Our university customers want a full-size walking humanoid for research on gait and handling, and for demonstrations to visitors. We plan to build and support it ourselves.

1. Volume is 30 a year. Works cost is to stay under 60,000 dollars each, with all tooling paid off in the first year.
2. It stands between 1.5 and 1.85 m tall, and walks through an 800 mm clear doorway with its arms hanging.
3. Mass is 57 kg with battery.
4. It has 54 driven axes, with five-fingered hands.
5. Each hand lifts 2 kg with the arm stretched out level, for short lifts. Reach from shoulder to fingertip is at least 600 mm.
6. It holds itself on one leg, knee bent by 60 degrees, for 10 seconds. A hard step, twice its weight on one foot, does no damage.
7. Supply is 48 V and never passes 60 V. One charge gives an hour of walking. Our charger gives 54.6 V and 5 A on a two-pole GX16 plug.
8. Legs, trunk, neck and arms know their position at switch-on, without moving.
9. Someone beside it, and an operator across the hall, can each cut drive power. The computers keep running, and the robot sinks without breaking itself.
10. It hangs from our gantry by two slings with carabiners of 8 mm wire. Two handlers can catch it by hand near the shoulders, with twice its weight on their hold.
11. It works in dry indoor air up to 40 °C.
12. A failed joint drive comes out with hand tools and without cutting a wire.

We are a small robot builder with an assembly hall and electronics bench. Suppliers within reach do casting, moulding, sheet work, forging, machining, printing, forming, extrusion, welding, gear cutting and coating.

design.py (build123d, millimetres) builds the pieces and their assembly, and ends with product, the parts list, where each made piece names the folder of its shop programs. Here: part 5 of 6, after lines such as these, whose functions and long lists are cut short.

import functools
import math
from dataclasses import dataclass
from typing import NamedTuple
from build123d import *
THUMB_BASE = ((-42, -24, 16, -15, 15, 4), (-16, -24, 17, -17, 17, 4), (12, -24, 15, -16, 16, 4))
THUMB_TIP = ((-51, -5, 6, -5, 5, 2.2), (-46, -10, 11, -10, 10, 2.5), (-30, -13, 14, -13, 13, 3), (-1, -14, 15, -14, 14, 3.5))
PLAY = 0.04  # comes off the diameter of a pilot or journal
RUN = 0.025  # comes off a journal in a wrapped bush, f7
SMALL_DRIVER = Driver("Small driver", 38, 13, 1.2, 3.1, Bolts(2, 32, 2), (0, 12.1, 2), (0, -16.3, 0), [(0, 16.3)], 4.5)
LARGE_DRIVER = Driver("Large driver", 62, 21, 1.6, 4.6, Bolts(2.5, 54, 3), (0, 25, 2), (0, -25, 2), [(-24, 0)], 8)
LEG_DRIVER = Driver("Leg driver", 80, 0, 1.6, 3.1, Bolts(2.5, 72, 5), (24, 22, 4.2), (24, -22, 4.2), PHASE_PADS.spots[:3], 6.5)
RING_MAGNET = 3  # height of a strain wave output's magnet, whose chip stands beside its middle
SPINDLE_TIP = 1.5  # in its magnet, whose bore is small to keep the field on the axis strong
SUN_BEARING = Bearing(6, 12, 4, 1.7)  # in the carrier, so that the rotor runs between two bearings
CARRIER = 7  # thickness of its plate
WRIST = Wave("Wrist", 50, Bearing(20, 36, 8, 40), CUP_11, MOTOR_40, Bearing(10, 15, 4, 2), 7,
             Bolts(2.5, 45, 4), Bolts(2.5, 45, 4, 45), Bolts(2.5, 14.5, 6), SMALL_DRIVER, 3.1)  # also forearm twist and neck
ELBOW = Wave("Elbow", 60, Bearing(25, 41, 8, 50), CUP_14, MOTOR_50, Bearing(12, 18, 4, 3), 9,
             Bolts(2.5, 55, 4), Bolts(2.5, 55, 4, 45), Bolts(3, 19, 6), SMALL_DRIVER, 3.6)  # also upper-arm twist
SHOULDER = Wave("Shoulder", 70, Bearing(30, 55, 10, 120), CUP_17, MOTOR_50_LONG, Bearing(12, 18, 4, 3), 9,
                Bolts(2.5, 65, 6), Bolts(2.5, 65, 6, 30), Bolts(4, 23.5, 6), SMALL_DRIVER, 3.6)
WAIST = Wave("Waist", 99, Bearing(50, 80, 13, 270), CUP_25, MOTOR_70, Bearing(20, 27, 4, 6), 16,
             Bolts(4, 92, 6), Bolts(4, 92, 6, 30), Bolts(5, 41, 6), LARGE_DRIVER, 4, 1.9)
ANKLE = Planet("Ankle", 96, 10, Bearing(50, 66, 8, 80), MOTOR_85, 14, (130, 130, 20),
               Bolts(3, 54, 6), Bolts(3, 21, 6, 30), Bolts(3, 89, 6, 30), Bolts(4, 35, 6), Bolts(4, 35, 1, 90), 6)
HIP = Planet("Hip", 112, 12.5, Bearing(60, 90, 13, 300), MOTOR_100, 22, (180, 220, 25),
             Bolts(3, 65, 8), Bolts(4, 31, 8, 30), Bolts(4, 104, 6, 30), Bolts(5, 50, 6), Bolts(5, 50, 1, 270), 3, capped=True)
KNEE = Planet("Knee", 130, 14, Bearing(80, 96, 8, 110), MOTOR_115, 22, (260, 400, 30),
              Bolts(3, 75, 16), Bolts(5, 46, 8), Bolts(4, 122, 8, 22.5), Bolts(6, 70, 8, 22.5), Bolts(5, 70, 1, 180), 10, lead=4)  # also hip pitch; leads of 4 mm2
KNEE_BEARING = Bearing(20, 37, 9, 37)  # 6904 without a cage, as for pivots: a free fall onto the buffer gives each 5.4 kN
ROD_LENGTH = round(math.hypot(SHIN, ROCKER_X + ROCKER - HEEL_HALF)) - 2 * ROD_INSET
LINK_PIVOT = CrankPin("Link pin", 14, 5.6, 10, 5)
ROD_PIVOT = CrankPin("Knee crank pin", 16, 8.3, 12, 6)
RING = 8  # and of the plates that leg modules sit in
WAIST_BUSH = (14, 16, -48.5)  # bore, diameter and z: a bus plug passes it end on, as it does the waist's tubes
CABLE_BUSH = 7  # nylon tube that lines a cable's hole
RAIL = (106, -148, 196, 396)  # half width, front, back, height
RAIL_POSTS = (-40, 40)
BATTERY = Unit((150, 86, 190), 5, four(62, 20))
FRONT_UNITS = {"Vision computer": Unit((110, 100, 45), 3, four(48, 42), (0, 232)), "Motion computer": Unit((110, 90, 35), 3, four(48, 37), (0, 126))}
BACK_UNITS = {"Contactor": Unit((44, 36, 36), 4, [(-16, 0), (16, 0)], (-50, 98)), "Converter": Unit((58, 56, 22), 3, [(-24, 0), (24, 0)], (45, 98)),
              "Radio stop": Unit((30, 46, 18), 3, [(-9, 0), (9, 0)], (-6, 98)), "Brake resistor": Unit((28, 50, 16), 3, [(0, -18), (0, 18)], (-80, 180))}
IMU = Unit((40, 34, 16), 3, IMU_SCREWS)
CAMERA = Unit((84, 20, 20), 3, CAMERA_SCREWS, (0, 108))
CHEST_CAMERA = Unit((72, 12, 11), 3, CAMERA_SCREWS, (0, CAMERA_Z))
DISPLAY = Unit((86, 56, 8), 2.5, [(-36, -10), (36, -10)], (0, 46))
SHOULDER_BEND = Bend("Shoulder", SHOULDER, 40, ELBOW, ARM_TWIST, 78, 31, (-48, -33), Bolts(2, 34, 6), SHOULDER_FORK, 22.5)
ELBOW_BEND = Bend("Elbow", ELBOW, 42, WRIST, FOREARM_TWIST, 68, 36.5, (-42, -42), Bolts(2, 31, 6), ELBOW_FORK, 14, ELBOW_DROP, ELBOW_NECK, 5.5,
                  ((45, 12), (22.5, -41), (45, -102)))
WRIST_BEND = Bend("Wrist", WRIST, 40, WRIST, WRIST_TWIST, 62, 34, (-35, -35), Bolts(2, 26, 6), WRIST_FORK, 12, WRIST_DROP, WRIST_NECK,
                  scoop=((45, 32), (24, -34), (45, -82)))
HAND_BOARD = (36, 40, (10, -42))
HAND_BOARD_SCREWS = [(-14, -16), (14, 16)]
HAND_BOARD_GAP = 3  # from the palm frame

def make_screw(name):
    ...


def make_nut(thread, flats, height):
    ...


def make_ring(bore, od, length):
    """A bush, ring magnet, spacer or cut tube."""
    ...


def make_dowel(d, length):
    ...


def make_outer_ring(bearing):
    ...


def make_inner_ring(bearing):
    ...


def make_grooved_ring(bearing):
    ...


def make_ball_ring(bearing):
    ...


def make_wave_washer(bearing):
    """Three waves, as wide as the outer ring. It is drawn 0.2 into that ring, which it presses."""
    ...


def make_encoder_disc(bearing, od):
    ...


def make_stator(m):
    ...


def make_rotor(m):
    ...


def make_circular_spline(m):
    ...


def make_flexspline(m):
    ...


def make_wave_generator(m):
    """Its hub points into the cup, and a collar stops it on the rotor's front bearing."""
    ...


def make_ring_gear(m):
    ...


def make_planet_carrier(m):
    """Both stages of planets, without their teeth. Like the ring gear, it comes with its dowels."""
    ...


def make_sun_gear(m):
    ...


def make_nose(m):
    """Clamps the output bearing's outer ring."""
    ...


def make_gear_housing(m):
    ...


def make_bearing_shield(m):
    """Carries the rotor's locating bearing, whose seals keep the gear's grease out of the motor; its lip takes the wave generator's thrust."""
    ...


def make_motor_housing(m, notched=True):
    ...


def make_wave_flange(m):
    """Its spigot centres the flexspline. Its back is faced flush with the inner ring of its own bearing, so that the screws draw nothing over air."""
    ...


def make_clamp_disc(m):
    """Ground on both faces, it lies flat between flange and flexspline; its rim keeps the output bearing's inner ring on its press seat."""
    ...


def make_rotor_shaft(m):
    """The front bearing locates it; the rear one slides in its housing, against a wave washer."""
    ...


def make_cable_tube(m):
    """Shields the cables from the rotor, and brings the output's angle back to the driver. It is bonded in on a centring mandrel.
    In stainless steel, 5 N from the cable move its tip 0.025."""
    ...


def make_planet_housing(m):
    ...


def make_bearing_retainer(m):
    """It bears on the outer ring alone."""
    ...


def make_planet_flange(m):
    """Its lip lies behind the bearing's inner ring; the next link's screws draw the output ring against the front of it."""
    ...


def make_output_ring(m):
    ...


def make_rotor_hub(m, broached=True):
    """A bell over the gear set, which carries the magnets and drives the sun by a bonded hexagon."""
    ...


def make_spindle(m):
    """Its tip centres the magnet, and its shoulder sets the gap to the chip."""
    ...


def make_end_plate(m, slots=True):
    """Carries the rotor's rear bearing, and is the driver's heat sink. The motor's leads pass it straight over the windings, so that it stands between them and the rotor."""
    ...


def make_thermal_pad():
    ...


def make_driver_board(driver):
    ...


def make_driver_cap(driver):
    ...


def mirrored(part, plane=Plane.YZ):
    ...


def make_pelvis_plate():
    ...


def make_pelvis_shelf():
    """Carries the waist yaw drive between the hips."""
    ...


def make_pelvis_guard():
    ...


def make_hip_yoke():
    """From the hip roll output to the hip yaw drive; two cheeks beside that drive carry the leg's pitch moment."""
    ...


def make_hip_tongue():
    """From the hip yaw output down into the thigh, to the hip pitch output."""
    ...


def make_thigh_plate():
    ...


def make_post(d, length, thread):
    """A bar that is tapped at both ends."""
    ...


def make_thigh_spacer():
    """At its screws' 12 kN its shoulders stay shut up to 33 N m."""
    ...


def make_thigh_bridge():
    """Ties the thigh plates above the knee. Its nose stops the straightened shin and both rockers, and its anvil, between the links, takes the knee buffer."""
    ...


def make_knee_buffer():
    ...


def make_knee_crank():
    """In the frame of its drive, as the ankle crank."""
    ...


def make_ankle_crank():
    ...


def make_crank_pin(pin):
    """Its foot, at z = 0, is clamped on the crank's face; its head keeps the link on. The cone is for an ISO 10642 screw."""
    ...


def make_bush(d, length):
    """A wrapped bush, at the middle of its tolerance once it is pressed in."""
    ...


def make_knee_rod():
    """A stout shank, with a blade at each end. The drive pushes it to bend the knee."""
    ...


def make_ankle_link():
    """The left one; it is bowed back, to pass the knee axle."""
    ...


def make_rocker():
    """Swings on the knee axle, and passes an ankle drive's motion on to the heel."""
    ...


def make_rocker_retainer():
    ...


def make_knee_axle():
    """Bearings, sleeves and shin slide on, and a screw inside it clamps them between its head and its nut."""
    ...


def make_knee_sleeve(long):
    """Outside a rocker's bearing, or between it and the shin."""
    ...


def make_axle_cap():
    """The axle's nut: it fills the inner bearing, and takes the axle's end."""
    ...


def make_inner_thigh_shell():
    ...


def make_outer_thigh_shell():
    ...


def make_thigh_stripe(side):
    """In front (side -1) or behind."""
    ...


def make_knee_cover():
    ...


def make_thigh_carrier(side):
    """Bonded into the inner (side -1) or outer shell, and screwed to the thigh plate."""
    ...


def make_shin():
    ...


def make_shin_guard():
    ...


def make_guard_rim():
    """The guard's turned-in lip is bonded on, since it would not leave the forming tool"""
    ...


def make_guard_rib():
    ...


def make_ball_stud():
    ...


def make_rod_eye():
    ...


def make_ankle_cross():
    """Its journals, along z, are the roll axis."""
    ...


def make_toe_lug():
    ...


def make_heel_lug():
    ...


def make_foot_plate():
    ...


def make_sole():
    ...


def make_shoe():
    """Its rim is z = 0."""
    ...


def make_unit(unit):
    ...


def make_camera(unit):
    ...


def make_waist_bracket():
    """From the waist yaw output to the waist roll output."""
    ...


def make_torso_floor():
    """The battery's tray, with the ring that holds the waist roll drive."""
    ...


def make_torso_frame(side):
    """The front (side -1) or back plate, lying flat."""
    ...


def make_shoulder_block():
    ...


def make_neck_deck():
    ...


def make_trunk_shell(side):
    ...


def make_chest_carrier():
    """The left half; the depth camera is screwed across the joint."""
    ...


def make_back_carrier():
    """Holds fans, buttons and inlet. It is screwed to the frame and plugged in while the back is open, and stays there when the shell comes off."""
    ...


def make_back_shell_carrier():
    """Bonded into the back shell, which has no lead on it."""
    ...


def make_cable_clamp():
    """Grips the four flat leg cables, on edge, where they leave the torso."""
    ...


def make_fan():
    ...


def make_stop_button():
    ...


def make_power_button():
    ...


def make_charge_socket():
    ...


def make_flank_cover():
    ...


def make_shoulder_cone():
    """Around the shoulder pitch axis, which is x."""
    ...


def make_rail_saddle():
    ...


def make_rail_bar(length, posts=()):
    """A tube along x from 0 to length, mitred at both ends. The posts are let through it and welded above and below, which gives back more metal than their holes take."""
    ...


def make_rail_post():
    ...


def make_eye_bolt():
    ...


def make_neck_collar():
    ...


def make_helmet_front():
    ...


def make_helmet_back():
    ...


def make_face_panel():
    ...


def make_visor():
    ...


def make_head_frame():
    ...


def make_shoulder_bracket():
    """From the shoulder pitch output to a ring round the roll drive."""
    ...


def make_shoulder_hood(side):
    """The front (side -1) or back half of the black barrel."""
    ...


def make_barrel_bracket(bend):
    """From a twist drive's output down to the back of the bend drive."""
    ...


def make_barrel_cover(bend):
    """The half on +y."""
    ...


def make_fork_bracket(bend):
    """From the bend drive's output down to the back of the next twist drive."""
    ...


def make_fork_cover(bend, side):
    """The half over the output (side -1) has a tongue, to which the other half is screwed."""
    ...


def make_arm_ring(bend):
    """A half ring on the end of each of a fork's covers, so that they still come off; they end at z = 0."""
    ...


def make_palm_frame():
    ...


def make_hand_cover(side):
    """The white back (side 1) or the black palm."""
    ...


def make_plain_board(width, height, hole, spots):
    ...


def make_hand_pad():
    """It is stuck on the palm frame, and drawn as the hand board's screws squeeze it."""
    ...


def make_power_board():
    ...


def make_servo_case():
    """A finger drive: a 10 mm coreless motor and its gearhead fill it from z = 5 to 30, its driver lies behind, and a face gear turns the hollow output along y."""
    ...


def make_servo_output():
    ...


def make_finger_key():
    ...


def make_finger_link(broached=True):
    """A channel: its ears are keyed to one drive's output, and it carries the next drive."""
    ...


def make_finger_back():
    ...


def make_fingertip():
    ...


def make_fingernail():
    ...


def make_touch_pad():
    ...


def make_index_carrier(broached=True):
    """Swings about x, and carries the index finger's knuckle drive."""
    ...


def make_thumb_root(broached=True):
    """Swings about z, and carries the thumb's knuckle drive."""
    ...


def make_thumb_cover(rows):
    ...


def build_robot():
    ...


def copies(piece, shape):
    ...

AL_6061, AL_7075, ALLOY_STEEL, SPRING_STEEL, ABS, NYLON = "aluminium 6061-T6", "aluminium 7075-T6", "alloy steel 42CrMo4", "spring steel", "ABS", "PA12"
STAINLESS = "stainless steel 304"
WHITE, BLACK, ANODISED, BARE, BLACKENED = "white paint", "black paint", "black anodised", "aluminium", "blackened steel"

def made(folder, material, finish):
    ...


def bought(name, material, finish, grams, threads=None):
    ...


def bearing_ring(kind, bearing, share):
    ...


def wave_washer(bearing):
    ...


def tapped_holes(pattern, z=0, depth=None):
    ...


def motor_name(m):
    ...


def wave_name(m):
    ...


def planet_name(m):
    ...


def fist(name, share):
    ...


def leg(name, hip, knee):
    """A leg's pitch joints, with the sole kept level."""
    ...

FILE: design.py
SHOW = [
    {"move": leg("left", 8, -28) | leg("right", -12, -4) | {"left shoulder pitch": -18, "right shoulder pitch": 22, "left shoulder roll": 6, "right shoulder roll": 6}, "seconds": 0.6},
    {"move": leg("left", -7, -24) | leg("right", 9, 24) | {"left shoulder pitch": 0, "right shoulder pitch": 0, "right hip yaw": 8, "right hip roll": 3, "right ankle roll": -3}, "seconds": 0.6},
    {"move": leg("left", -19, -28) | leg("right", 15, -4) | {"left shoulder pitch": 22, "right shoulder pitch": -18, "right hip yaw": 0, "right hip roll": 0, "right ankle roll": 0}, "seconds": 0.6},
    {"move": leg("left", 2, 0) | leg("right", 0, 0) | {"left shoulder pitch": 0, "right shoulder pitch": 0, "left hip yaw": 14, "left hip roll": 4, "left ankle roll": -3}, "seconds": 0.6},
    {"move": leg("left", -7, -24) | {"left hip yaw": 6, "left hip roll": 1, "left ankle roll": 0}, "seconds": 0.4},
    {"move": {"waist yaw": 20, "waist roll": 4, "neck yaw": 25, "neck pitch": -10, "right shoulder pitch": 120, "right shoulder roll": 35, "right elbow": 65, "right forearm twist": -60,
              "right index spread": 10, "right thumb knuckle": -45, "right thumb swing": 70, "left thumb knuckle": -45, "left thumb swing": 50,
              "left shoulder pitch": 35, "left elbow": 55, "left arm twist": -10, "left wrist twist": 25, "left index spread": 10}, "seconds": 1.3},
    {"move": fist("left", 1) | {"right arm twist": 35, "right wrist bend": -30, "right wrist twist": -25, "left forearm twist": 45, "left wrist bend": 20, "left index spread": 0}, "seconds": 0.8},
    {"move": fist("right", 1) | {"right arm twist": -15, "right wrist bend": 15, "left elbow": 90, "waist yaw": -10, "waist roll": -3, "neck yaw": -20}, "seconds": 1.1},
]

if __name__ == "__main__":
    build_robot()
    assembly = Compound(children=[
        *copies("Wrist nose", make_nose(WRIST)),  # Wrist nose
        *copies("Wrist gear housing", make_gear_housing(WRIST)),  # Wrist gear housing
        *copies("Wrist bearing shield", make_bearing_shield(WRIST)),  # Wrist bearing shield
        *copies("Wrist motor housing", make_motor_housing(WRIST)),  # Wrist motor housing
        *copies("Wrist output flange", make_wave_flange(WRIST)),  # Wrist output flange
        *copies("Wrist clamp disc", make_clamp_disc(WRIST)),  # Wrist clamp disc
        *copies("Wrist rotor shaft", make_rotor_shaft(WRIST)),  # Wrist rotor shaft
        *copies("Wrist cable tube", make_cable_tube(WRIST)),  # Wrist cable tube
        *copies("Wrist circular spline", make_circular_spline(WRIST)),  # Wrist circular spline
        *copies("Wrist flexspline", make_flexspline(WRIST)),  # Wrist flexspline
        *copies("Wrist wave generator", make_wave_generator(WRIST)),  # Wrist wave generator
        *copies("Elbow nose", make_nose(ELBOW)),  # Elbow nose
        *copies("Elbow gear housing", make_gear_housing(ELBOW)),  # Elbow gear housing
        *copies("Elbow bearing shield", make_bearing_shield(ELBOW)),  # Elbow bearing shield
        *copies("Elbow motor housing", make_motor_housing(ELBOW)),  # Elbow motor housing
        *copies("Elbow output flange", make_wave_flange(ELBOW)),  # Elbow output flange
        *copies("Elbow clamp disc", make_clamp_disc(ELBOW)),  # Elbow clamp disc
        *copies("Elbow rotor shaft", make_rotor_shaft(ELBOW)),  # Elbow rotor shaft
        *copies("Elbow cable tube", make_cable_tube(ELBOW)),  # Elbow cable tube
        *copies("Elbow circular spline", make_circular_spline(ELBOW)),  # Elbow circular spline
        *copies("Elbow flexspline", make_flexspline(ELBOW)),  # Elbow flexspline
        *copies("Elbow wave generator", make_wave_generator(ELBOW)),  # Elbow wave generator
        *copies("Shoulder nose", make_nose(SHOULDER)),  # Shoulder nose
        *copies("Shoulder gear housing", make_gear_housing(SHOULDER)),  # Shoulder gear housing
        *copies("Shoulder bearing shield", make_bearing_shield(SHOULDER)),  # Shoulder bearing shield
        *copies("Shoulder motor housing", make_motor_housing(SHOULDER)),  # Shoulder motor housing
        *copies("Shoulder output flange", make_wave_flange(SHOULDER)),  # Shoulder output flange
        *copies("Shoulder clamp disc", make_clamp_disc(SHOULDER)),  # Shoulder clamp disc
        *copies("Shoulder rotor shaft", make_rotor_shaft(SHOULDER)),  # Shoulder rotor shaft
        *copies("Shoulder cable tube", make_cable_tube(SHOULDER)),  # Shoulder cable tube
        *copies("Shoulder circular spline", make_circular_spline(SHOULDER)),  # Shoulder circular spline
        *copies("Shoulder flexspline", make_flexspline(SHOULDER)),  # Shoulder flexspline
        *copies("Shoulder wave generator", make_wave_generator(SHOULDER)),  # Shoulder wave generator
        *copies("Waist nose", make_nose(WAIST)),  # Waist nose
        *copies("Waist gear housing", make_gear_housing(WAIST)),  # Waist gear housing
        *copies("Waist bearing shield", make_bearing_shield(WAIST)),  # Waist bearing shield
        *copies("Waist motor housing", make_motor_housing(WAIST)),  # Waist motor housing
        *copies("Waist output flange", make_wave_flange(WAIST)),  # Waist output flange
        *copies("Waist clamp disc", make_clamp_disc(WAIST)),  # Waist clamp disc
        *copies("Waist rotor shaft", make_rotor_shaft(WAIST)),  # Waist rotor shaft
        *copies("Waist cable tube", make_cable_tube(WAIST)),  # Waist cable tube
        *copies("Waist circular spline", make_circular_spline(WAIST)),  # Waist circular spline
        *copies("Waist flexspline", make_flexspline(WAIST)),  # Waist flexspline
        *copies("Waist wave generator", make_wave_generator(WAIST)),  # Waist wave generator
        *copies("Ankle housing", make_planet_housing(ANKLE)),  # Ankle housing
        *copies("Ankle bearing retainer", make_bearing_retainer(ANKLE)),  # Ankle bearing retainer
        *copies("Ankle output ring", make_output_ring(ANKLE)),  # Ankle output ring
        *copies("Ankle output flange", make_planet_flange(ANKLE)),  # Ankle output flange
        *copies("Ankle rotor hub", make_rotor_hub(ANKLE)),  # Ankle rotor hub
        *copies("Ankle end plate", make_end_plate(ANKLE)),  # Ankle end plate
        *copies("Ankle spindle", make_spindle(ANKLE)),  # Ankle spindle
        *copies("Ankle ring gear", make_ring_gear(ANKLE)),  # Ankle ring gear
        *copies("Ankle planet carrier", make_planet_carrier(ANKLE)),  # Ankle planet carrier
        *copies("Ankle sun gear", make_sun_gear(ANKLE)),  # Ankle sun gear
        *copies("Hip housing", make_planet_housing(HIP)),  # Hip housing
        *copies("Hip bearing retainer", make_bearing_retainer(HIP)),  # Hip bearing retainer
        *copies("Hip output ring", make_output_ring(HIP)),  # Hip output ring
        *copies("Hip output flange", make_planet_flange(HIP)),  # Hip output flange
        *copies("Hip rotor hub", make_rotor_hub(HIP)),  # Hip rotor hub
        *copies("Hip end plate", make_end_plate(HIP)),  # Hip end plate
        *copies("Hip spindle", make_spindle(HIP)),  # Hip spindle
        *copies("Hip ring gear", make_ring_gear(HIP)),  # Hip ring gear
        *copies("Hip planet carrier", make_planet_carrier(HIP)),  # Hip planet carrier
        *copies("Hip sun gear", make_sun_gear(HIP)),  # Hip sun gear
        *copies("Knee housing", make_planet_housing(KNEE)),  # Knee housing
        *copies("Knee bearing retainer", make_bearing_retainer(KNEE)),  # Knee bearing retainer
        *copies("Knee output ring", make_output_ring(KNEE)),  # Knee output ring
        *copies("Knee output flange", make_planet_flange(KNEE)),  # Knee output flange

        *copies("Knee rotor hub", make_rotor_hub(KNEE)),  # Knee rotor hub
        *copies("Knee end plate", make_end_plate(KNEE)),  # Knee end plate
        *copies("Knee spindle", make_spindle(KNEE)),  # Knee spindle
        *copies("Knee ring gear", make_ring_gear(KNEE)),  # Knee ring gear
        *copies("Knee planet carrier", make_planet_carrier(KNEE)),  # Knee planet carrier
        *copies("Knee sun gear", make_sun_gear(KNEE)),  # Knee sun gear
        *copies("Wrist stator", make_stator(WRIST)),  # Wrist stator
        *copies("Wrist rotor", make_rotor(WRIST)),  # Wrist rotor
        *copies("Elbow stator", make_stator(ELBOW)),  # Elbow stator
        *copies("Elbow rotor", make_rotor(ELBOW)),  # Elbow rotor
        *copies("Shoulder stator", make_stator(SHOULDER)),  # Shoulder stator
        *copies("Shoulder rotor", make_rotor(SHOULDER)),  # Shoulder rotor
        *copies("Waist stator", make_stator(WAIST)),  # Waist stator
        *copies("Waist rotor", make_rotor(WAIST)),  # Waist rotor
        *copies("Ankle stator", make_stator(ANKLE)),  # Ankle stator
        *copies("Ankle rotor", make_rotor(ANKLE)),  # Ankle rotor
        *copies("Hip stator", make_stator(HIP)),  # Hip stator
        *copies("Hip rotor", make_rotor(HIP)),  # Hip rotor
        *copies("Knee stator", make_stator(KNEE)),  # Knee stator
        *copies("Knee rotor", make_rotor(KNEE)),  # Knee rotor
        *copies("Crossed roller 20x36x8 outer", make_outer_ring(WRIST.bearing)),  # Crossed roller 20x36x8 outer
        *copies("Crossed roller 20x36x8 inner", make_inner_ring(WRIST.bearing)),  # Crossed roller 20x36x8 inner
        *copies("Crossed roller 25x41x8 outer", make_outer_ring(ELBOW.bearing)),  # Crossed roller 25x41x8 outer
        *copies("Crossed roller 25x41x8 inner", make_inner_ring(ELBOW.bearing)),  # Crossed roller 25x41x8 inner
        *copies("Crossed roller 30x55x10 outer", make_outer_ring(SHOULDER.bearing)),  # Crossed roller 30x55x10 outer
        *copies("Crossed roller 30x55x10 inner", make_inner_ring(SHOULDER.bearing)),  # Crossed roller 30x55x10 inner
        *copies("Crossed roller 50x80x13 outer", make_outer_ring(WAIST.bearing)),  # Crossed roller 50x80x13 outer
        *copies("Crossed roller 50x80x13 inner", make_inner_ring(WAIST.bearing)),  # Crossed roller 50x80x13 inner
        *copies("Crossed roller 50x66x8 outer", make_outer_ring(ANKLE.bearing)),  # Crossed roller 50x66x8 outer
        *copies("Crossed roller 50x66x8 inner", make_inner_ring(ANKLE.bearing)),  # Crossed roller 50x66x8 inner
        *copies("Crossed roller 60x90x13 outer", make_outer_ring(HIP.bearing)),  # Crossed roller 60x90x13 outer
        *copies("Crossed roller 60x90x13 inner", make_inner_ring(HIP.bearing)),  # Crossed roller 60x90x13 inner
        *copies("Crossed roller 80x96x8 outer", make_outer_ring(KNEE.bearing)),  # Crossed roller 80x96x8 outer
        *copies("Crossed roller 80x96x8 inner", make_inner_ring(KNEE.bearing)),  # Crossed roller 80x96x8 inner
        *copies("Ball bearing 10x15x4 outer", make_grooved_ring(WRIST.rotor_bearing)),  # Ball bearing 10x15x4 outer
        *copies("Ball bearing 10x15x4 inner", make_ball_ring(WRIST.rotor_bearing)),  # Ball bearing 10x15x4 inner
        *copies("Ball bearing 12x18x4 outer", make_grooved_ring(ELBOW.rotor_bearing)),  # Ball bearing 12x18x4 outer
        *copies("Ball bearing 12x18x4 inner", make_ball_ring(ELBOW.rotor_bearing)),  # Ball bearing 12x18x4 inner
        *copies("Ball bearing 20x27x4 outer", make_grooved_ring(WAIST.rotor_bearing)),  # Ball bearing 20x27x4 outer
        *copies("Ball bearing 20x27x4 inner", make_ball_ring(WAIST.rotor_bearing)),  # Ball bearing 20x27x4 inner
        *copies("Ball bearing 20x37x9 outer", make_outer_ring(KNEE_BEARING)),  # Ball bearing 20x37x9 outer
        *copies("Ball bearing 20x37x9 inner", make_inner_ring(KNEE_BEARING)),  # Ball bearing 20x37x9 inner
        *copies("Ball bearing 6x12x4 outer", make_outer_ring(SUN_BEARING)),  # Ball bearing 6x12x4 outer
        *copies("Ball bearing 6x12x4 inner", make_inner_ring(SUN_BEARING)),  # Ball bearing 6x12x4 inner
        *copies("Wave washer 15", make_wave_washer(WRIST.rotor_bearing)),  # Wave washer 15
        *copies("Wave washer 18", make_wave_washer(ELBOW.rotor_bearing)),  # Wave washer 18
        *copies("Wave washer 27", make_wave_washer(WAIST.rotor_bearing)),  # Wave washer 27
        *copies("Encoder magnet 7", make_ring(7 + PLAY, 11, RING_MAGNET)),  # Encoder magnet 7
        *copies("Encoder magnet 9", make_ring(9 + PLAY, 12, RING_MAGNET)),  # Encoder magnet 9
        *copies("Encoder disc 10", make_encoder_disc(WRIST.rotor_bearing, 22)),  # Encoder disc 10
        *copies("Encoder disc 12", make_encoder_disc(ELBOW.rotor_bearing, 22)),  # Encoder disc 12
        *copies("Encoder magnet 16", make_ring(16 + PLAY, 20, RING_MAGNET)),  # Encoder magnet 16
        *copies("Encoder disc 20", make_encoder_disc(WAIST.rotor_bearing, 34)),  # Encoder disc 20
        *copies("Leg encoder magnet", make_ring(SPINDLE_TIP + PLAY, 6, 2)),  # Leg encoder magnet
        *copies("Small driver board", make_driver_board(SMALL_DRIVER)),  # Small driver board
        *copies("Small driver cap", make_driver_cap(SMALL_DRIVER)),  # Small driver cap
        *copies("Large driver board", make_driver_board(LARGE_DRIVER)),  # Large driver board
        *copies("Large driver cap", make_driver_cap(LARGE_DRIVER)),  # Large driver cap
        *copies("Leg driver board", make_driver_board(LEG_DRIVER)),  # Leg driver board
        *copies("Leg driver cap", make_driver_cap(LEG_DRIVER)),  # Leg driver cap
        *copies("Thermal pad", make_thermal_pad()),  # Thermal pad
        *copies("Power board", make_power_board()),  # Power board
        *copies("Hand board", make_plain_board(*HAND_BOARD[:2], 2.2, HAND_BOARD_SCREWS)),  # Hand board
        *copies("Hand thermal pad", make_hand_pad()),  # Hand thermal pad
        *copies("Pelvis plate", make_pelvis_plate()),  # Pelvis plate
        *copies("Pelvis shelf", make_pelvis_shelf()),  # Pelvis shelf
        *copies("Hip yoke", make_hip_yoke()),  # Hip yoke
        *copies("Hip tongue", make_hip_tongue()),  # Hip tongue
        *copies("Thigh plate", make_thigh_plate()),  # Thigh plate
        *copies("Knee crank", make_knee_crank()),  # Knee crank
        *copies("Ankle crank", make_ankle_crank()),  # Ankle crank
        *copies("Knee rod", make_knee_rod()),  # Knee rod
        *copies("Left ankle link", make_ankle_link()),  # Left ankle link
        *copies("Right ankle link", mirrored(make_ankle_link())),  # Right ankle link
        *copies("Shin", make_shin()),  # Shin
        *copies("Toe lug", make_toe_lug()),  # Toe lug
        *copies("Heel lug", make_heel_lug()),  # Heel lug
        *copies("Foot plate", make_foot_plate()),  # Foot plate
        *copies("Waist bracket", make_waist_bracket()),  # Waist bracket
        *copies("Torso floor", make_torso_floor()),  # Torso floor
        *copies("Shoulder block", make_shoulder_block()),  # Shoulder block
        *copies("Neck deck", make_neck_deck()),  # Neck deck
        *copies("Shoulder bracket", make_shoulder_bracket()),  # Shoulder bracket
        *copies("Finger link", make_finger_link()),  # Finger link
        *copies("Index carrier", make_index_carrier()),  # Index carrier
        *copies("Thumb root", make_thumb_root()),  # Thumb root
        *copies("Left rocker", make_rocker()),  # Left rocker
        *copies("Right rocker", mirrored(make_rocker())),  # Right rocker
        *copies("Rocker retainer", make_rocker_retainer()),  # Rocker retainer
        *copies("Left palm frame", make_palm_frame()),  # Left palm frame
        *copies("Right palm frame", mirrored(make_palm_frame())),  # Right palm frame
        *copies("Thigh spacer", make_thigh_spacer()),  # Thigh spacer
        *copies("Thigh bridge", make_thigh_bridge()),  # Thigh bridge
        *copies("Knee buffer", make_knee_buffer()),  # Knee buffer
        *copies("Ankle rod", make_post(12, ROD_LENGTH, 8)),  # Ankle rod
        *copies("Rail post", make_rail_post()),  # Rail post
        *copies("Knee crank pin", make_crank_pin(ROD_PIVOT)),  # Knee crank pin
        *copies("Link pin", make_crank_pin(LINK_PIVOT)),  # Link pin
        *copies("Knee axle", make_knee_axle()),  # Knee axle
        *copies("Axle cap", make_axle_cap()),  # Axle cap
        *copies("Long knee sleeve", make_knee_sleeve(long=True)),  # Long knee sleeve
        *copies("Short knee sleeve", make_knee_sleeve(long=False)),  # Short knee sleeve
        *copies("Ankle cross", make_ankle_cross()),  # Ankle cross
        *copies("Sole", make_sole()),  # Sole
        *copies("Left inner thigh shell", make_inner_thigh_shell()),  # Left inner thigh shell
        *copies("Right inner thigh shell", mirrored(make_inner_thigh_shell())),  # Right inner thigh shell
        *copies("Left outer thigh shell", make_outer_thigh_shell()),  # Left outer thigh shell
        *copies("Right outer thigh shell", mirrored(make_outer_thigh_shell())),  # Right outer thigh shell
        *copies("Left inner thigh carrier", make_thigh_carrier(-1)),  # Left inner thigh carrier
        *copies("Right inner thigh carrier", mirrored(make_thigh_carrier(-1))),  # Right inner thigh carrier
        *copies("Left outer thigh carrier", make_thigh_carrier(1)),  # Left outer thigh carrier
        *copies("Right outer thigh carrier", mirrored(make_thigh_carrier(1))),  # Right outer thigh carrier
        *copies("Left front stripe", make_thigh_stripe(-1)),  # Left front stripe
        *copies("Right front stripe", mirrored(make_thigh_stripe(-1))),  # Right front stripe
        *copies("Left back stripe", make_thigh_stripe(1)),  # Left back stripe
        *copies("Right back stripe", mirrored(make_thigh_stripe(1))),  # Right back stripe
        *copies("Left knee cover", make_knee_cover()),  # Left knee cover
        *copies("Right knee cover", mirrored(make_knee_cover())),  # Right knee cover
        *copies("Shin guard", make_shin_guard()),  # Shin guard
        *copies("Guard rim", make_guard_rim()),  # Guard rim
        *copies("Guard rib", make_guard_rib()),  # Guard rib
        *copies("Shoe", make_shoe()),  # Shoe
        *copies("Pelvis guard", make_pelvis_guard()),  # Pelvis guard
        *copies("Front frame", make_torso_frame(-1)),  # Front frame
        *copies("Back frame", make_torso_frame(1)),  # Back frame
        *copies("Chest shell", make_trunk_shell(-1)),  # Chest shell
        *copies("Back shell", make_trunk_shell(1)),  # Back shell
        *copies("Left chest carrier", make_chest_carrier()),  # Left chest carrier
        *copies("Right chest carrier", mirrored(make_chest_carrier())),  # Right chest carrier
        *copies("Back carrier", make_back_carrier()),  # Back carrier
        *copies("Back shell carrier", make_back_shell_carrier()),  # Back shell carrier
        *copies("Left flank cover", make_flank_cover()),  # Left flank cover
        *copies("Right flank cover", mirrored(make_flank_cover())),  # Right flank cover
        *copies("Left rail saddle", make_rail_saddle()),  # Left rail saddle
        *copies("Right rail saddle", mirrored(make_rail_saddle())),  # Right rail saddle
        *copies("Shoulder cone", make_shoulder_cone()),  # Shoulder cone
        *copies("Cable clamp", make_cable_clamp()),  # Cable clamp
        *copies("Neck collar", make_neck_collar()),  # Neck collar
        *copies("Rail side", make_rail_bar(RAIL[2] - RAIL[1], [y - RAIL[1] for y in RAIL_POSTS])),  # Rail side
        *copies("Rail end", make_rail_bar(2 * RAIL[0])),  # Rail end
        *copies("Left helmet front", make_helmet_front()),  # Left helmet front
        *copies("Right helmet front", mirrored(make_helmet_front())),  # Right helmet front
        *copies("Helmet back", make_helmet_back()),  # Helmet back
        *copies("Face panel", make_face_panel()),  # Face panel
        *copies("Visor", make_visor()),  # Visor
        *copies("Head frame", make_head_frame()),  # Head frame
        *copies("Shoulder hood front", make_shoulder_hood(-1)),  # Shoulder hood front
        *copies("Shoulder hood back", make_shoulder_hood(1)),  # Shoulder hood back
        *copies("Shoulder fork bracket", make_fork_bracket(SHOULDER_BEND)),  # Shoulder fork bracket
        *copies("Shoulder trim ring", make_arm_ring(SHOULDER_BEND)),  # Shoulder trim ring
        *copies("Elbow fork bracket", make_fork_bracket(ELBOW_BEND)),  # Elbow fork bracket
        *copies("Elbow trim ring", make_arm_ring(ELBOW_BEND)),  # Elbow trim ring
        *copies("Elbow barrel bracket", make_barrel_bracket(ELBOW_BEND)),  # Elbow barrel bracket
        *copies("Elbow cover A", make_barrel_cover(ELBOW_BEND)),  # Elbow cover A
        *copies("Elbow cover B", mirrored(make_barrel_cover(ELBOW_BEND), Plane.XZ)),  # Elbow cover B
        *copies("Wrist fork bracket", make_fork_bracket(WRIST_BEND)),  # Wrist fork bracket
        *copies("Wrist trim ring", make_arm_ring(WRIST_BEND)),  # Wrist trim ring
        *copies("Wrist barrel bracket", make_barrel_bracket(WRIST_BEND)),  # Wrist barrel bracket
        *copies("Wrist cover A", make_barrel_cover(WRIST_BEND)),  # Wrist cover A
        *copies("Wrist cover B", mirrored(make_barrel_cover(WRIST_BEND), Plane.XZ)),  # Wrist cover B
        *copies("Neck cover A", make_barrel_cover(WRIST_BEND)),  # Neck cover A
        *copies("Neck cover B", mirrored(make_barrel_cover(WRIST_BEND), Plane.XZ)),  # Neck cover B
        *copies("Left upper arm cover A", make_fork_cover(SHOULDER_BEND, -1)),  # Left upper arm cover A
        *copies("Right upper arm cover A", mirrored(make_fork_cover(SHOULDER_BEND, -1), Plane.XZ)),  # Right upper arm cover A
        *copies("Forearm cover A", make_fork_cover(ELBOW_BEND, -1)),  # Forearm cover A
        *copies("Cuff cover A", make_fork_cover(WRIST_BEND, -1)),  # Cuff cover A
        *copies("Left upper arm cover B", make_fork_cover(SHOULDER_BEND, 1)),  # Left upper arm cover B
        *copies("Right upper arm cover B", mirrored(make_fork_cover(SHOULDER_BEND, 1), Plane.XZ)),  # Right upper arm cover B
        *copies("Forearm cover B", make_fork_cover(ELBOW_BEND, 1)),  # Forearm cover B
        *copies("Cuff cover B", make_fork_cover(WRIST_BEND, 1)),  # Cuff cover B
        *copies("Left hand back", make_hand_cover(1)),  # Left hand back
        *copies("Right hand back", mirrored(make_hand_cover(1))),  # Right hand back
        *copies("Left palm cover", make_hand_cover(-1)),  # Left palm cover
        *copies("Right palm cover", mirrored(make_hand_cover(-1))),  # Right palm cover
        *copies("Finger back", make_finger_back()),  # Finger back
        *copies("Fingertip", make_fingertip()),  # Fingertip
        *copies("Fingernail", make_fingernail()),  # Fingernail
        *copies("Thumb base cover", make_thumb_cover(THUMB_BASE)),  # Thumb base cover
        *copies("Thumb tip cover", make_thumb_cover(THUMB_TIP)),  # Thumb tip cover
        *copies("Finger drive case", make_servo_case()),  # Finger drive case
        *copies("Finger drive output", make_servo_output()),  # Finger drive output
        *copies("Touch pad", make_touch_pad()),  # Touch pad
        *copies("Finger key", make_finger_key()),  # Finger key
        *copies("Knee pin", make_dowel(12 - RUN, 22)),  # Knee pin
        *copies("Ankle pin", make_dowel(10 - RUN, 32)),  # Ankle pin
        *copies("Dowel 2x20", make_dowel(2, 20)),  # Dowel 2x20
        *copies("Dowel 3x20", make_dowel(3, 20)),  # Dowel 3x20
        *copies("Dowel 4x12", make_dowel(4, 12)),  # Dowel 4x12
        *copies("Dowel 4x22", make_dowel(4, 22)),  # Dowel 4x22
        *copies("Dowel 5x12", make_dowel(5, 12)),  # Dowel 5x12
        *copies("Dowel 5x26", make_dowel(5, 26)),  # Dowel 5x26
        *copies("Dowel 6x14", make_dowel(6, 14)),  # Dowel 6x14
        *copies("Link bush", make_bush(LINK_PIVOT.d, 5)),  # Link bush
        *copies("Crank bush", make_bush(ROD_PIVOT.d, 8)),  # Crank bush
        *copies("Rod bush", make_bush(12, 8)),  # Rod bush
        *copies("Cross bush", make_bush(10, 15)),  # Cross bush
        *copies("Rod end eye", make_rod_eye()),  # Rod end eye
        *copies("Rod end stud", make_ball_stud()),  # Rod end stud
        *copies("Lock nut", make_nut(8, 13, 4)),  # Lock nut
        *copies("Short spacer", make_ring(2.2, 4, HAND_BOARD_GAP)),  # Short spacer
        *copies("Long spacer", make_ring(3.2, 6, 5)),  # Long spacer
        *copies("Battery", make_unit(BATTERY)),  # Battery
        *copies("Vision computer", make_unit(FRONT_UNITS["Vision computer"])),  # Vision computer
        *copies("Motion computer", make_unit(FRONT_UNITS["Motion computer"])),  # Motion computer
        *copies("Contactor", make_unit(BACK_UNITS["Contactor"])),  # Contactor
        *copies("Converter", make_unit(BACK_UNITS["Converter"])),  # Converter
        *copies("Radio stop", make_unit(BACK_UNITS["Radio stop"])),  # Radio stop
        *copies("Brake resistor", make_unit(BACK_UNITS["Brake resistor"])),  # Brake resistor
        *copies("Inertial unit", make_unit(IMU)),  # Inertial unit
        *copies("Display", make_unit(DISPLAY)),  # Display
        *copies("Depth camera", make_camera(CAMERA)),  # Depth camera
        *copies("Chest camera", make_camera(CHEST_CAMERA)),  # Chest camera
        *copies("Fan", make_fan()),  # Fan
        *copies("Stop button", make_stop_button()),  # Stop button
        *copies("Power button", make_power_button()),  # Power button
        *copies("Charge socket", make_charge_socket()),  # Charge socket
        *copies("Panel nut", make_nut(16, 19, 2.5)),  # Panel nut
        *copies("Shoulder cable bush", make_ring(CABLE_BUSH - 1, CABLE_BUSH, 6)),  # Shoulder cable bush
        *copies("Waist cable bush", make_ring(*WAIST_BUSH[:2], RING)),  # Waist cable bush
        *copies("Stop button nut", make_nut(16, 19, 4)),  # Stop button nut
        *copies("Microphone", make_dowel(16, 5)),  # Microphone
        *copies("Eye bolt", make_eye_bolt()),  # Eye bolt
        *copies("Screw ISO10642 M2x5", make_screw("ISO10642 M2x5")),  # Screw ISO10642 M2x5
        *copies("Screw ISO10642 M2x6", make_screw("ISO10642 M2x6")),  # Screw ISO10642 M2x6
        *copies("Screw ISO10642 M2x10", make_screw("ISO10642 M2x10")),  # Screw ISO10642 M2x10
        *copies("Screw ISO10642 M2.5x6", make_screw("ISO10642 M2.5x6")),  # Screw ISO10642 M2.5x6
        *copies("Screw ISO10642 M2.5x8", make_screw("ISO10642 M2.5x8")),  # Screw ISO10642 M2.5x8
        *copies("Screw ISO10642 M2.5x10", make_screw("ISO10642 M2.5x10")),  # Screw ISO10642 M2.5x10
        *copies("Screw ISO10642 M2.5x12", make_screw("ISO10642 M2.5x12")),  # Screw ISO10642 M2.5x12
        *copies("Screw ISO10642 M3x6", make_screw("ISO10642 M3x6")),  # Screw ISO10642 M3x6
        *copies("Screw ISO10642 M4x12", make_screw("ISO10642 M4x12")),  # Screw ISO10642 M4x12
        *copies("Screw ISO10642 M4x20", make_screw("ISO10642 M4x20")),  # Screw ISO10642 M4x20
        *copies("Screw ISO10642 M5x12", make_screw("ISO10642 M5x12")),  # Screw ISO10642 M5x12
        *copies("Screw ISO10642 M6x20", make_screw("ISO10642 M6x20")),  # Screw ISO10642 M6x20
        *copies("Screw ISO4762 M2x6", make_screw("ISO4762 M2x6")),  # Screw ISO4762 M2x6
        *copies("Screw ISO4762 M2x8", make_screw("ISO4762 M2x8")),  # Screw ISO4762 M2x8
        *copies("Screw ISO4762 M2x10", make_screw("ISO4762 M2x10")),  # Screw ISO4762 M2x10
        *copies("Screw ISO4762 M2x12", make_screw("ISO4762 M2x12")),  # Screw ISO4762 M2x12
        *copies("Screw ISO4762 M2x20", make_screw("ISO4762 M2x20")),  # Screw ISO4762 M2x20
        *copies("Screw ISO4762 M2.5x6", make_screw("ISO4762 M2.5x6")),  # Screw ISO4762 M2.5x6
        *copies("Screw ISO4762 M2.5x8", make_screw("ISO4762 M2.5x8")),  # Screw ISO4762 M2.5x8
        *copies("Screw ISO4762 M2.5x10", make_screw("ISO4762 M2.5x10")),  # Screw ISO4762 M2.5x10
        *copies("Screw ISO4762 M2.5x12", make_screw("ISO4762 M2.5x12")),  # Screw ISO4762 M2.5x12
        *copies("Screw ISO4762 M2.5x16", make_screw("ISO4762 M2.5x16")),  # Screw ISO4762 M2.5x16
        *copies("Screw ISO4762 M2.5x35", make_screw("ISO4762 M2.5x35")),  # Screw ISO4762 M2.5x35
        *copies("Screw ISO4762 M2.5x40", make_screw("ISO4762 M2.5x40")),  # Screw ISO4762 M2.5x40
        *copies("Screw ISO4762 M3x8", make_screw("ISO4762 M3x8")),  # Screw ISO4762 M3x8
        *copies("Screw ISO4762 M3x10", make_screw("ISO4762 M3x10")),  # Screw ISO4762 M3x10
        *copies("Screw ISO4762 M3x12", make_screw("ISO4762 M3x12")),  # Screw ISO4762 M3x12
        *copies("Screw ISO4762 M4x12", make_screw("ISO4762 M4x12")),  # Screw ISO4762 M4x12
        *copies("Screw ISO4762 M4x14", make_screw("ISO4762 M4x14")),  # Screw ISO4762 M4x14
        *copies("Screw ISO4762 M4x16", make_screw("ISO4762 M4x16")),  # Screw ISO4762 M4x16
        *copies("Screw ISO4762 M4x20", make_screw("ISO4762 M4x20")),  # Screw ISO4762 M4x20
        *copies("Screw ISO4762 M4x45", make_screw("ISO4762 M4x45")),  # Screw ISO4762 M4x45
        *copies("Screw ISO4762 M5x12", make_screw("ISO4762 M5x12")),  # Screw ISO4762 M5x12
        *copies("Screw ISO4762 M5x14", make_screw("ISO4762 M5x14")),  # Screw ISO4762 M5x14
        *copies("Screw ISO4762 M5x16", make_screw("ISO4762 M5x16")),  # Screw ISO4762 M5x16
        *copies("Screw ISO4762 M5x20", make_screw("ISO4762 M5x20")),  # Screw ISO4762 M5x20
        *copies("Screw ISO4762 M6x14", make_screw("ISO4762 M6x14")),  # Screw ISO4762 M6x14
        *copies("Screw ISO4762 M6x16", make_screw("ISO4762 M6x16")),  # Screw ISO4762 M6x16
        *copies("Screw ISO4762 M6x20", make_screw("ISO4762 M6x20")),  # Screw ISO4762 M6x20
        *copies("Screw ISO4762 M8x25", make_screw("ISO4762 M8x25")),  # Screw ISO4762 M8x25
        *copies("Screw ISO7380 M2.5x6", make_screw("ISO7380 M2.5x6")),  # Screw ISO7380 M2.5x6
        *copies("Screw ISO7380 M2.5x8", make_screw("ISO7380 M2.5x8")),  # Screw ISO7380 M2.5x8
        *copies("Screw ISO7380 M2.5x12", make_screw("ISO7380 M2.5x12")),  # Screw ISO7380 M2.5x12
        *copies("Screw ISO7380 M3x10", make_screw("ISO7380 M3x10")),  # Screw ISO7380 M3x10
        *copies("Screw ISO7380 M3x14", make_screw("ISO7380 M3x14")),  # Screw ISO7380 M3x14
        *copies("Screw ISO7380 M4x12", make_screw("ISO7380 M4x12")),  # Screw ISO7380 M4x12
        *copies("Screw ISO7380 M4x20", make_screw("ISO7380 M4x20")),  # Screw ISO7380 M4x20
        *copies("Screw ISO7380 M5x20", make_screw("ISO7380 M5x20")),  # Screw ISO7380 M5x20
        *copies("Screw ISO7380 M6x10", make_screw("ISO7380 M6x10")),  # Screw ISO7380 M6x10
        *copies("Screw TAPPING 2.2x6.5", make_screw("TAPPING 2.2x6.5")),  # Screw TAPPING 2.2x6.5
        *copies("Screw TAPPING 2.2x9.5", make_screw("TAPPING 2.2x9.5")),  # Screw TAPPING 2.2x9.5
        *copies("Screw TAPPING 2.9x9.5", make_screw("TAPPING 2.9x9.5")),  # Screw TAPPING 2.9x9.5
        *copies("Screw TAPPING 2.9x13", make_screw("TAPPING 2.9x13")),  # Screw TAPPING 2.9x13
        *copies("Screw TAPPING 2.9x16", make_screw("TAPPING 2.9x16")),  # Screw TAPPING 2.9x16
    ])
    product = {
        "name": "RobotEra XBot-L humanoid robot",
        "yearly": 30,
        "pieces": {
            "Wrist nose": made("wrist_nose", AL_6061, ANODISED),
            "Wrist gear housing": made("wrist_gear_housing", AL_6061, ANODISED),
            "Wrist bearing shield": made("wrist_bearing_shield", AL_7075, BARE),
            "Wrist motor housing": made("wrist_motor_housing", AL_6061, ANODISED),
            "Wrist output flange": made("wrist_output_flange", AL_7075, BARE),
            "Wrist clamp disc": made("wrist_clamp_disc", SPRING_STEEL, "blued steel"),
            "Wrist rotor shaft": made("wrist_rotor_shaft", AL_7075, BARE),
            "Wrist cable tube": made("wrist_cable_tube", STAINLESS, "stainless steel"),
            "Wrist circular spline": bought(wave_name(WRIST), "alloy steel", "bright steel", WRIST.gear.grams[0]),
            "Wrist flexspline": bought(wave_name(WRIST), "alloy steel", "bright steel", WRIST.gear.grams[1]),
            "Wrist wave generator": bought(wave_name(WRIST), "alloy steel", "bright steel", WRIST.gear.grams[2]),
            "Elbow nose": made("elbow_nose", AL_6061, ANODISED),
            "Elbow gear housing": made("elbow_gear_housing", AL_6061, ANODISED),
            "Elbow bearing shield": made("elbow_bearing_shield", AL_7075, BARE),
            "Elbow motor housing": made("elbow_motor_housing", AL_6061, ANODISED),
            "Elbow output flange": made("elbow_output_flange", AL_7075, BARE),
            "Elbow clamp disc": made("elbow_clamp_disc", SPRING_STEEL, "blued steel"),
            "Elbow rotor shaft": made("elbow_rotor_shaft", AL_7075, BARE),
            "Elbow cable tube": made("elbow_cable_tube", STAINLESS, "stainless steel"),

            "Elbow circular spline": bought(wave_name(ELBOW), "alloy steel", "bright steel", ELBOW.gear.grams[0]),
            "Elbow flexspline": bought(wave_name(ELBOW), "alloy steel", "bright steel", ELBOW.gear.grams[1]),
            "Elbow wave generator": bought(wave_name(ELBOW), "alloy steel", "bright steel", ELBOW.gear.grams[2]),
            "Shoulder nose": made("shoulder_nose", AL_6061, ANODISED),
            "Shoulder gear housing": made("shoulder_gear_housing", AL_6061, ANODISED),
            "Shoulder bearing shield": made("shoulder_bearing_shield", AL_7075, BARE),
            "Shoulder motor housing": made("shoulder_motor_housing", AL_6061, ANODISED),
            "Shoulder output flange": made("shoulder_output_flange", AL_7075, BARE),
            "Shoulder clamp disc": made("shoulder_clamp_disc", SPRING_STEEL, "blued steel"),
            "Shoulder rotor shaft": made("shoulder_rotor_shaft", AL_7075, BARE),
            "Shoulder cable tube": made("shoulder_cable_tube", STAINLESS, "stainless steel"),
            "Shoulder circular spline": bought(wave_name(SHOULDER), "alloy steel", "bright steel", SHOULDER.gear.grams[0]),
            "Shoulder flexspline": bought(wave_name(SHOULDER), "alloy steel", "bright steel", SHOULDER.gear.grams[1]),
            "Shoulder wave generator": bought(wave_name(SHOULDER), "alloy steel", "bright steel", SHOULDER.gear.grams[2]),
            "Waist nose": made("waist_nose", AL_6061, ANODISED),
            "Waist gear housing": made("waist_gear_housing", AL_6061, ANODISED),
            "Waist bearing shield": made("waist_bearing_shield", AL_7075, BARE),
            "Waist motor housing": made("waist_motor_housing", AL_6061, ANODISED),
            "Waist output flange": made("waist_output_flange", AL_7075, BARE),
            "Waist clamp disc": made("waist_clamp_disc", SPRING_STEEL, "blued steel"),
            "Waist rotor shaft": made("waist_rotor_shaft", AL_7075, BARE),
            "Waist cable tube": made("waist_cable_tube", STAINLESS, "stainless steel"),
            "Waist circular spline": bought(wave_name(WAIST), "alloy steel", "bright steel", WAIST.gear.grams[0]),
            "Waist flexspline": bought(wave_name(WAIST), "alloy steel", "bright steel", WAIST.gear.grams[1]),
            "Waist wave generator": bought(wave_name(WAIST), "alloy steel", "bright steel", WAIST.gear.grams[2]),
            "Ankle housing": made("ankle_housing", AL_7075, ANODISED),
            "Ankle bearing retainer": made("ankle_bearing_retainer", AL_7075, ANODISED),
            "Ankle output ring": made("ankle_output_ring", AL_7075, ANODISED),
            "Ankle output flange": made("ankle_output_flange", AL_7075, BARE),
            "Ankle rotor hub": made("ankle_rotor_hub", AL_7075, BARE),
            "Ankle end plate": made("ankle_end_plate", AL_6061, ANODISED),
            "Ankle spindle": made("ankle_spindle", STAINLESS, "stainless steel"),
            "Ankle ring gear": bought(planet_name(ANKLE), "case-hardened steel", "bright steel", ANKLE.gear_grams[0], tapped_holes(ANKLE.ring_bolts, ANKLE.web_end, 3.8)),
            "Ankle planet carrier": bought(planet_name(ANKLE), "case-hardened steel", "bright steel", ANKLE.gear_grams[1], tapped_holes(ANKLE.carrier_bolts, ANKLE.flange_end, CARRIER)),
            "Ankle sun gear": bought(planet_name(ANKLE), "case-hardened steel", "bright steel", ANKLE.gear_grams[2]),
            "Hip housing": made("hip_housing", AL_7075, ANODISED),
            "Hip bearing retainer": made("hip_bearing_retainer", AL_7075, ANODISED),
            "Hip output ring": made("hip_output_ring", AL_7075, ANODISED),
            "Hip output flange": made("hip_output_flange", AL_7075, BARE),
            "Hip rotor hub": made("hip_rotor_hub", AL_7075, BARE),
            "Hip end plate": made("hip_end_plate", AL_6061, ANODISED),
            "Hip spindle": made("hip_spindle", STAINLESS, "stainless steel"),
            "Hip ring gear": bought(planet_name(HIP), "case-hardened steel", "bright steel", HIP.gear_grams[0], tapped_holes(HIP.ring_bolts, HIP.web_end, 3.8)),
            "Hip planet carrier": bought(planet_name(HIP), "case-hardened steel", "bright steel", HIP.gear_grams[1], tapped_holes(HIP.carrier_bolts, HIP.flange_end, CARRIER)),
            "Hip sun gear": bought(planet_name(HIP), "case-hardened steel", "bright steel", HIP.gear_grams[2]),
            "Knee housing": made("knee_housing", AL_7075, ANODISED),
            "Knee bearing retainer": made("knee_bearing_retainer", AL_7075, ANODISED),
            "Knee output ring": made("knee_output_ring", AL_7075, ANODISED),
            "Knee output flange": made("knee_output_flange", AL_7075, BARE),
            "Knee rotor hub": made("knee_rotor_hub", AL_7075, BARE),
            "Knee end plate": made("knee_end_plate", AL_6061, ANODISED),
            "Knee spindle": made("knee_spindle", STAINLESS, "stainless steel"),
            "Knee ring gear": bought(planet_name(KNEE), "case-hardened steel", "bright steel", KNEE.gear_grams[0], tapped_holes(KNEE.ring_bolts, KNEE.web_end, 3.8)),
            "Knee planet carrier": bought(planet_name(KNEE), "case-hardened steel", "bright steel", KNEE.gear_grams[1], tapped_holes(KNEE.carrier_bolts, KNEE.flange_end, CARRIER)),
            "Knee sun gear": bought(planet_name(KNEE), "case-hardened steel", "bright steel", KNEE.gear_grams[2]),
            "Wrist stator": bought(motor_name(WRIST), "laminated silicon steel and copper", "copper", WRIST.motor.grams[0]),
            "Wrist rotor": bought(motor_name(WRIST), "steel ring with neodymium magnets", "nickel", WRIST.motor.grams[1]),
            "Elbow stator": bought(motor_name(ELBOW), "laminated silicon steel and copper", "copper", ELBOW.motor.grams[0]),
            "Elbow rotor": bought(motor_name(ELBOW), "steel ring with neodymium magnets", "nickel", ELBOW.motor.grams[1]),
            "Shoulder stator": bought(motor_name(SHOULDER), "laminated silicon steel and copper", "copper", SHOULDER.motor.grams[0]),
            "Shoulder rotor": bought(motor_name(SHOULDER), "steel ring with neodymium magnets", "nickel", SHOULDER.motor.grams[1]),
            "Waist stator": bought(motor_name(WAIST), "laminated silicon steel and copper", "copper", WAIST.motor.grams[0]),
            "Waist rotor": bought(motor_name(WAIST), "steel ring with neodymium magnets", "nickel", WAIST.motor.grams[1]),
            "Ankle stator": bought(motor_name(ANKLE), "laminated silicon steel and copper", "copper", ANKLE.motor.grams[0]),
            "Ankle rotor": bought(motor_name(ANKLE), "steel ring with neodymium magnets", "nickel", ANKLE.motor.grams[1]),
            "Hip stator": bought(motor_name(HIP), "laminated silicon steel and copper", "copper", HIP.motor.grams[0]),
            "Hip rotor": bought(motor_name(HIP), "steel ring with neodymium magnets", "nickel", HIP.motor.grams[1]),
            "Knee stator": bought(motor_name(KNEE), "laminated silicon steel and copper", "copper", KNEE.motor.grams[0]),
            "Knee rotor": bought(motor_name(KNEE), "steel ring with neodymium magnets", "nickel", KNEE.motor.grams[1]),
            "Crossed roller 20x36x8 outer": bearing_ring("crossed roller", WRIST.bearing, 0.58),
            "Crossed roller 20x36x8 inner": bearing_ring("crossed roller", WRIST.bearing, 0.42),
            "Crossed roller 25x41x8 outer": bearing_ring("crossed roller", ELBOW.bearing, 0.58),
            "Crossed roller 25x41x8 inner": bearing_ring("crossed roller", ELBOW.bearing, 0.42),
            "Crossed roller 30x55x10 outer": bearing_ring("crossed roller", SHOULDER.bearing, 0.58),
            "Crossed roller 30x55x10 inner": bearing_ring("crossed roller", SHOULDER.bearing, 0.42),
            "Crossed roller 50x80x13 outer": bearing_ring("crossed roller", WAIST.bearing, 0.58),
            "Crossed roller 50x80x13 inner": bearing_ring("crossed roller", WAIST.bearing, 0.42),
            "Crossed roller 50x66x8 outer": bearing_ring("crossed roller", ANKLE.bearing, 0.58),
            "Crossed roller 50x66x8 inner": bearing_ring("crossed roller", ANKLE.bearing, 0.42),
            "Crossed roller 60x90x13 outer": bearing_ring("crossed roller", HIP.bearing, 0.58),
            "Crossed roller 60x90x13 inner": bearing_ring("crossed roller", HIP.bearing, 0.42),
            "Crossed roller 80x96x8 outer": bearing_ring("crossed roller", KNEE.bearing, 0.58),
            "Crossed roller 80x96x8 inner": bearing_ring("crossed roller", KNEE.bearing, 0.42),
            "Ball bearing 10x15x4 outer": bearing_ring("ball", WRIST.rotor_bearing, 0.58),
            "Ball bearing 10x15x4 inner": bearing_ring("ball", WRIST.rotor_bearing, 0.42),
            "Ball bearing 12x18x4 outer": bearing_ring("ball", ELBOW.rotor_bearing, 0.58),
            "Ball bearing 12x18x4 inner": bearing_ring("ball", ELBOW.rotor_bearing, 0.42),
            "Ball bearing 20x27x4 outer": bearing_ring("ball", WAIST.rotor_bearing, 0.58),
            "Ball bearing 20x27x4 inner": bearing_ring("ball", WAIST.rotor_bearing, 0.42),
            "Ball bearing 20x37x9 outer": bearing_ring("full-complement ball", KNEE_BEARING, 0.58),
            "Ball bearing 20x37x9 inner": bearing_ring("full-complement ball", KNEE_BEARING, 0.42),
            "Ball bearing 6x12x4 outer": bearing_ring("ball", SUN_BEARING, 0.58),
            "Ball bearing 6x12x4 inner": bearing_ring("ball", SUN_BEARING, 0.42),
            "Wave washer 15": wave_washer(WRIST.rotor_bearing),
            "Wave washer 18": wave_washer(ELBOW.rotor_bearing),
            "Wave washer 27": wave_washer(WAIST.rotor_bearing),
            "Encoder magnet 7": bought("encoder ring magnet 11 x 7 x 3, diametrically magnetised", "neodymium", "nickel", 1.3),
            "Encoder magnet 9": bought("encoder ring magnet 12 x 9 x 3, diametrically magnetised", "neodymium", "nickel", 1.1),
            "Encoder disc 10": bought("encoder ring magnet 22 x 9 x 0.8, steel-backed, 50 poles on its face", "ferrite", "black plastic", 1.3),
            "Encoder disc 12": bought("encoder ring magnet 22 x 11 x 0.8, steel-backed, 50 poles on its face", "ferrite", "black plastic", 1.2),
            "Encoder magnet 16": bought("encoder ring magnet 20 x 16 x 3, diametrically magnetised", "neodymium", "nickel", 2.5),
            "Encoder disc 20": bought("encoder ring magnet 34 x 19 x 0.8, steel-backed, 80 poles on its face", "ferrite", "black plastic", 2.6),
            "Leg encoder magnet": bought("encoder ring magnet 6 x 1.5 x 2, diametrically magnetised", "neodymium", "nickel", 0.4),
            "Small driver board": made("small_driver_board", "FR4", "black"),
            "Small driver cap": made("small_driver_cap", NYLON, "black plastic"),
            "Large driver board": made("large_driver_board", "FR4", "black"),
            "Large driver cap": made("large_driver_cap", NYLON, "black plastic"),
            "Leg driver board": made("leg_driver_board", "FR4", "black"),
            "Leg driver cap": made("leg_driver_cap", NYLON, "black plastic"),
            "Thermal pad": bought("thermal pad 80 x 0.5, die-cut, glass-reinforced, insulating, 3 W/mK", "silicone", "grey rubber", 5),
            "Power board": made("power_board", "FR4", "black"),
            "Hand board": made("hand_board", "FR4", "black"),
            "Hand thermal pad": bought("thermal pad 30 x 16, soft acrylic gap filler, self-adhesive, insulating, 3 W/mK, squeezed from 3.5 to 3", "rubber", "grey rubber", 4),
            "Pelvis plate": made("pelvis_plate", AL_7075, ANODISED),
            "Pelvis shelf": made("pelvis_shelf", AL_7075, ANODISED),
            "Hip yoke": made("hip_yoke", AL_7075, ANODISED),
            "Hip tongue": made("hip_tongue", AL_7075, ANODISED),
            "Thigh plate": made("thigh_plate", AL_7075, ANODISED),
            "Knee crank": made("knee_crank", AL_7075, ANODISED),
            "Ankle crank": made("ankle_crank", AL_7075, ANODISED),
            "Knee rod": made("knee_rod", AL_7075, ANODISED),
            "Left ankle link": made("left_ankle_link", AL_7075, ANODISED),
            "Right ankle link": made("right_ankle_link", AL_7075, ANODISED),
            "Shin": made("shin", AL_7075, ANODISED),
            "Toe lug": made("toe_lug", AL_7075, ANODISED),
            "Heel lug": made("heel_lug", AL_7075, ANODISED),
            "Foot plate": made("foot_plate", AL_7075, ANODISED),
            "Waist bracket": made("waist_bracket", AL_7075, ANODISED),
            "Torso floor": made("torso_floor", AL_6061, ANODISED),
            "Shoulder block": made("shoulder_block", AL_6061, ANODISED),
            "Neck deck": made("neck_deck", AL_6061, ANODISED),
            "Shoulder bracket": made("shoulder_bracket", AL_7075, ANODISED),
            "Finger link": made("finger_link", AL_6061, ANODISED),
            "Index carrier": made("index_carrier", AL_6061, ANODISED),
            "Thumb root": made("thumb_root", AL_6061, ANODISED),
            "Left rocker": made("left_rocker", AL_7075, ANODISED),
            "Right rocker": made("right_rocker", AL_7075, ANODISED),
            "Rocker retainer": made("rocker_retainer", AL_7075, ANODISED),
            "Left palm frame": made("left_palm_frame", AL_6061, ANODISED),
            "Right palm frame": made("right_palm_frame", AL_6061, ANODISED),
            "Thigh spacer": made("thigh_spacer", AL_7075, ANODISED),
            "Thigh bridge": made("thigh_bridge", AL_7075, ANODISED),
            "Knee buffer": made("knee_buffer", "TPU", "black rubber"),
            "Ankle rod": made("ankle_rod", AL_7075, ANODISED),
            "Rail post": made("rail_post", ALLOY_STEEL, BLACK),
            "Knee crank pin": made("knee_crank_pin", ALLOY_STEEL, BLACKENED),
            "Link pin": made("link_pin", ALLOY_STEEL, BLACKENED),
            "Knee axle": made("knee_axle", ALLOY_STEEL, BLACKENED),
            "Axle cap": made("axle_cap", ALLOY_STEEL, BLACKENED),
            "Long knee sleeve": made("long_knee_sleeve", AL_7075, ANODISED),
            "Short knee sleeve": made("short_knee_sleeve", AL_7075, ANODISED),
            "Ankle cross": made("ankle_cross", ALLOY_STEEL, BLACKENED),
            "Sole": made("sole", "rubber", "black rubber"),
            "Left inner thigh shell": made("left_inner_thigh_shell", ABS, WHITE),
            "Right inner thigh shell": made("right_inner_thigh_shell", ABS, WHITE),
            "Left outer thigh shell": made("left_outer_thigh_shell", ABS, WHITE),
            "Right outer thigh shell": made("right_outer_thigh_shell", ABS, WHITE),
            "Left inner thigh carrier": made("left_inner_thigh_carrier", NYLON, "black plastic"),
            "Right inner thigh carrier": made("right_inner_thigh_carrier", NYLON, "black plastic"),
            "Left outer thigh carrier": made("left_outer_thigh_carrier", NYLON, "black plastic"),
            "Right outer thigh carrier": made("right_outer_thigh_carrier", NYLON, "black plastic"),
            "Left front stripe": made("left_front_stripe", NYLON, BLACK),
            "Right front stripe": made("right_front_stripe", NYLON, BLACK),
            "Left back stripe": made("left_back_stripe", NYLON, BLACK),
            "Right back stripe": made("right_back_stripe", NYLON, BLACK),
            "Left knee cover": made("left_knee_cover", NYLON, BLACK),
            "Right knee cover": made("right_knee_cover", NYLON, BLACK),
            "Shin guard": made("shin_guard", ABS, WHITE),
            "Guard rim": made("guard_rim", NYLON, WHITE),
            "Guard rib": made("guard_rib", NYLON, "black plastic"),
            "Shoe": made("shoe", NYLON, WHITE),
            "Pelvis guard": made("pelvis_guard", NYLON, BLACK),
            "Front frame": made("front_frame", AL_6061, ANODISED),
            "Back frame": made("back_frame", AL_6061, ANODISED),
            "Chest shell": made("chest_shell", ABS, WHITE),
            "Back shell": made("back_shell", ABS, WHITE),
            "Left chest carrier": made("left_chest_carrier", NYLON, "black plastic"),
            "Right chest carrier": made("right_chest_carrier", NYLON, "black plastic"),
            "Back carrier": made("back_carrier", NYLON, "black plastic"),
            "Back shell carrier": made("back_shell_carrier", NYLON, "black plastic"),
            "Left flank cover": made("left_flank_cover", NYLON, BLACK),
            "Right flank cover": made("right_flank_cover", NYLON, BLACK),
            "Left rail saddle": made("left_rail_saddle", NYLON, BLACK),
            "Right rail saddle": made("right_rail_saddle", NYLON, BLACK),
            "Shoulder cone": made("shoulder_cone", NYLON, BLACK),
            "Cable clamp": made("cable_clamp", NYLON, "black plastic"),
            "Neck collar": made("neck_collar", NYLON, BLACK),
            "Rail side": made("rail_side", ALLOY_STEEL, BLACK),
            "Rail end": made("rail_end", ALLOY_STEEL, BLACK),
            "Left helmet front": made("left_helmet_front", NYLON, WHITE),
            "Right helmet front": made("right_helmet_front", NYLON, WHITE),
            "Helmet back": made("helmet_back", NYLON, WHITE),
            "Face panel": made("face_panel", NYLON, BLACK),
            "Visor": made("visor", "PC", "#08080c plastic"),
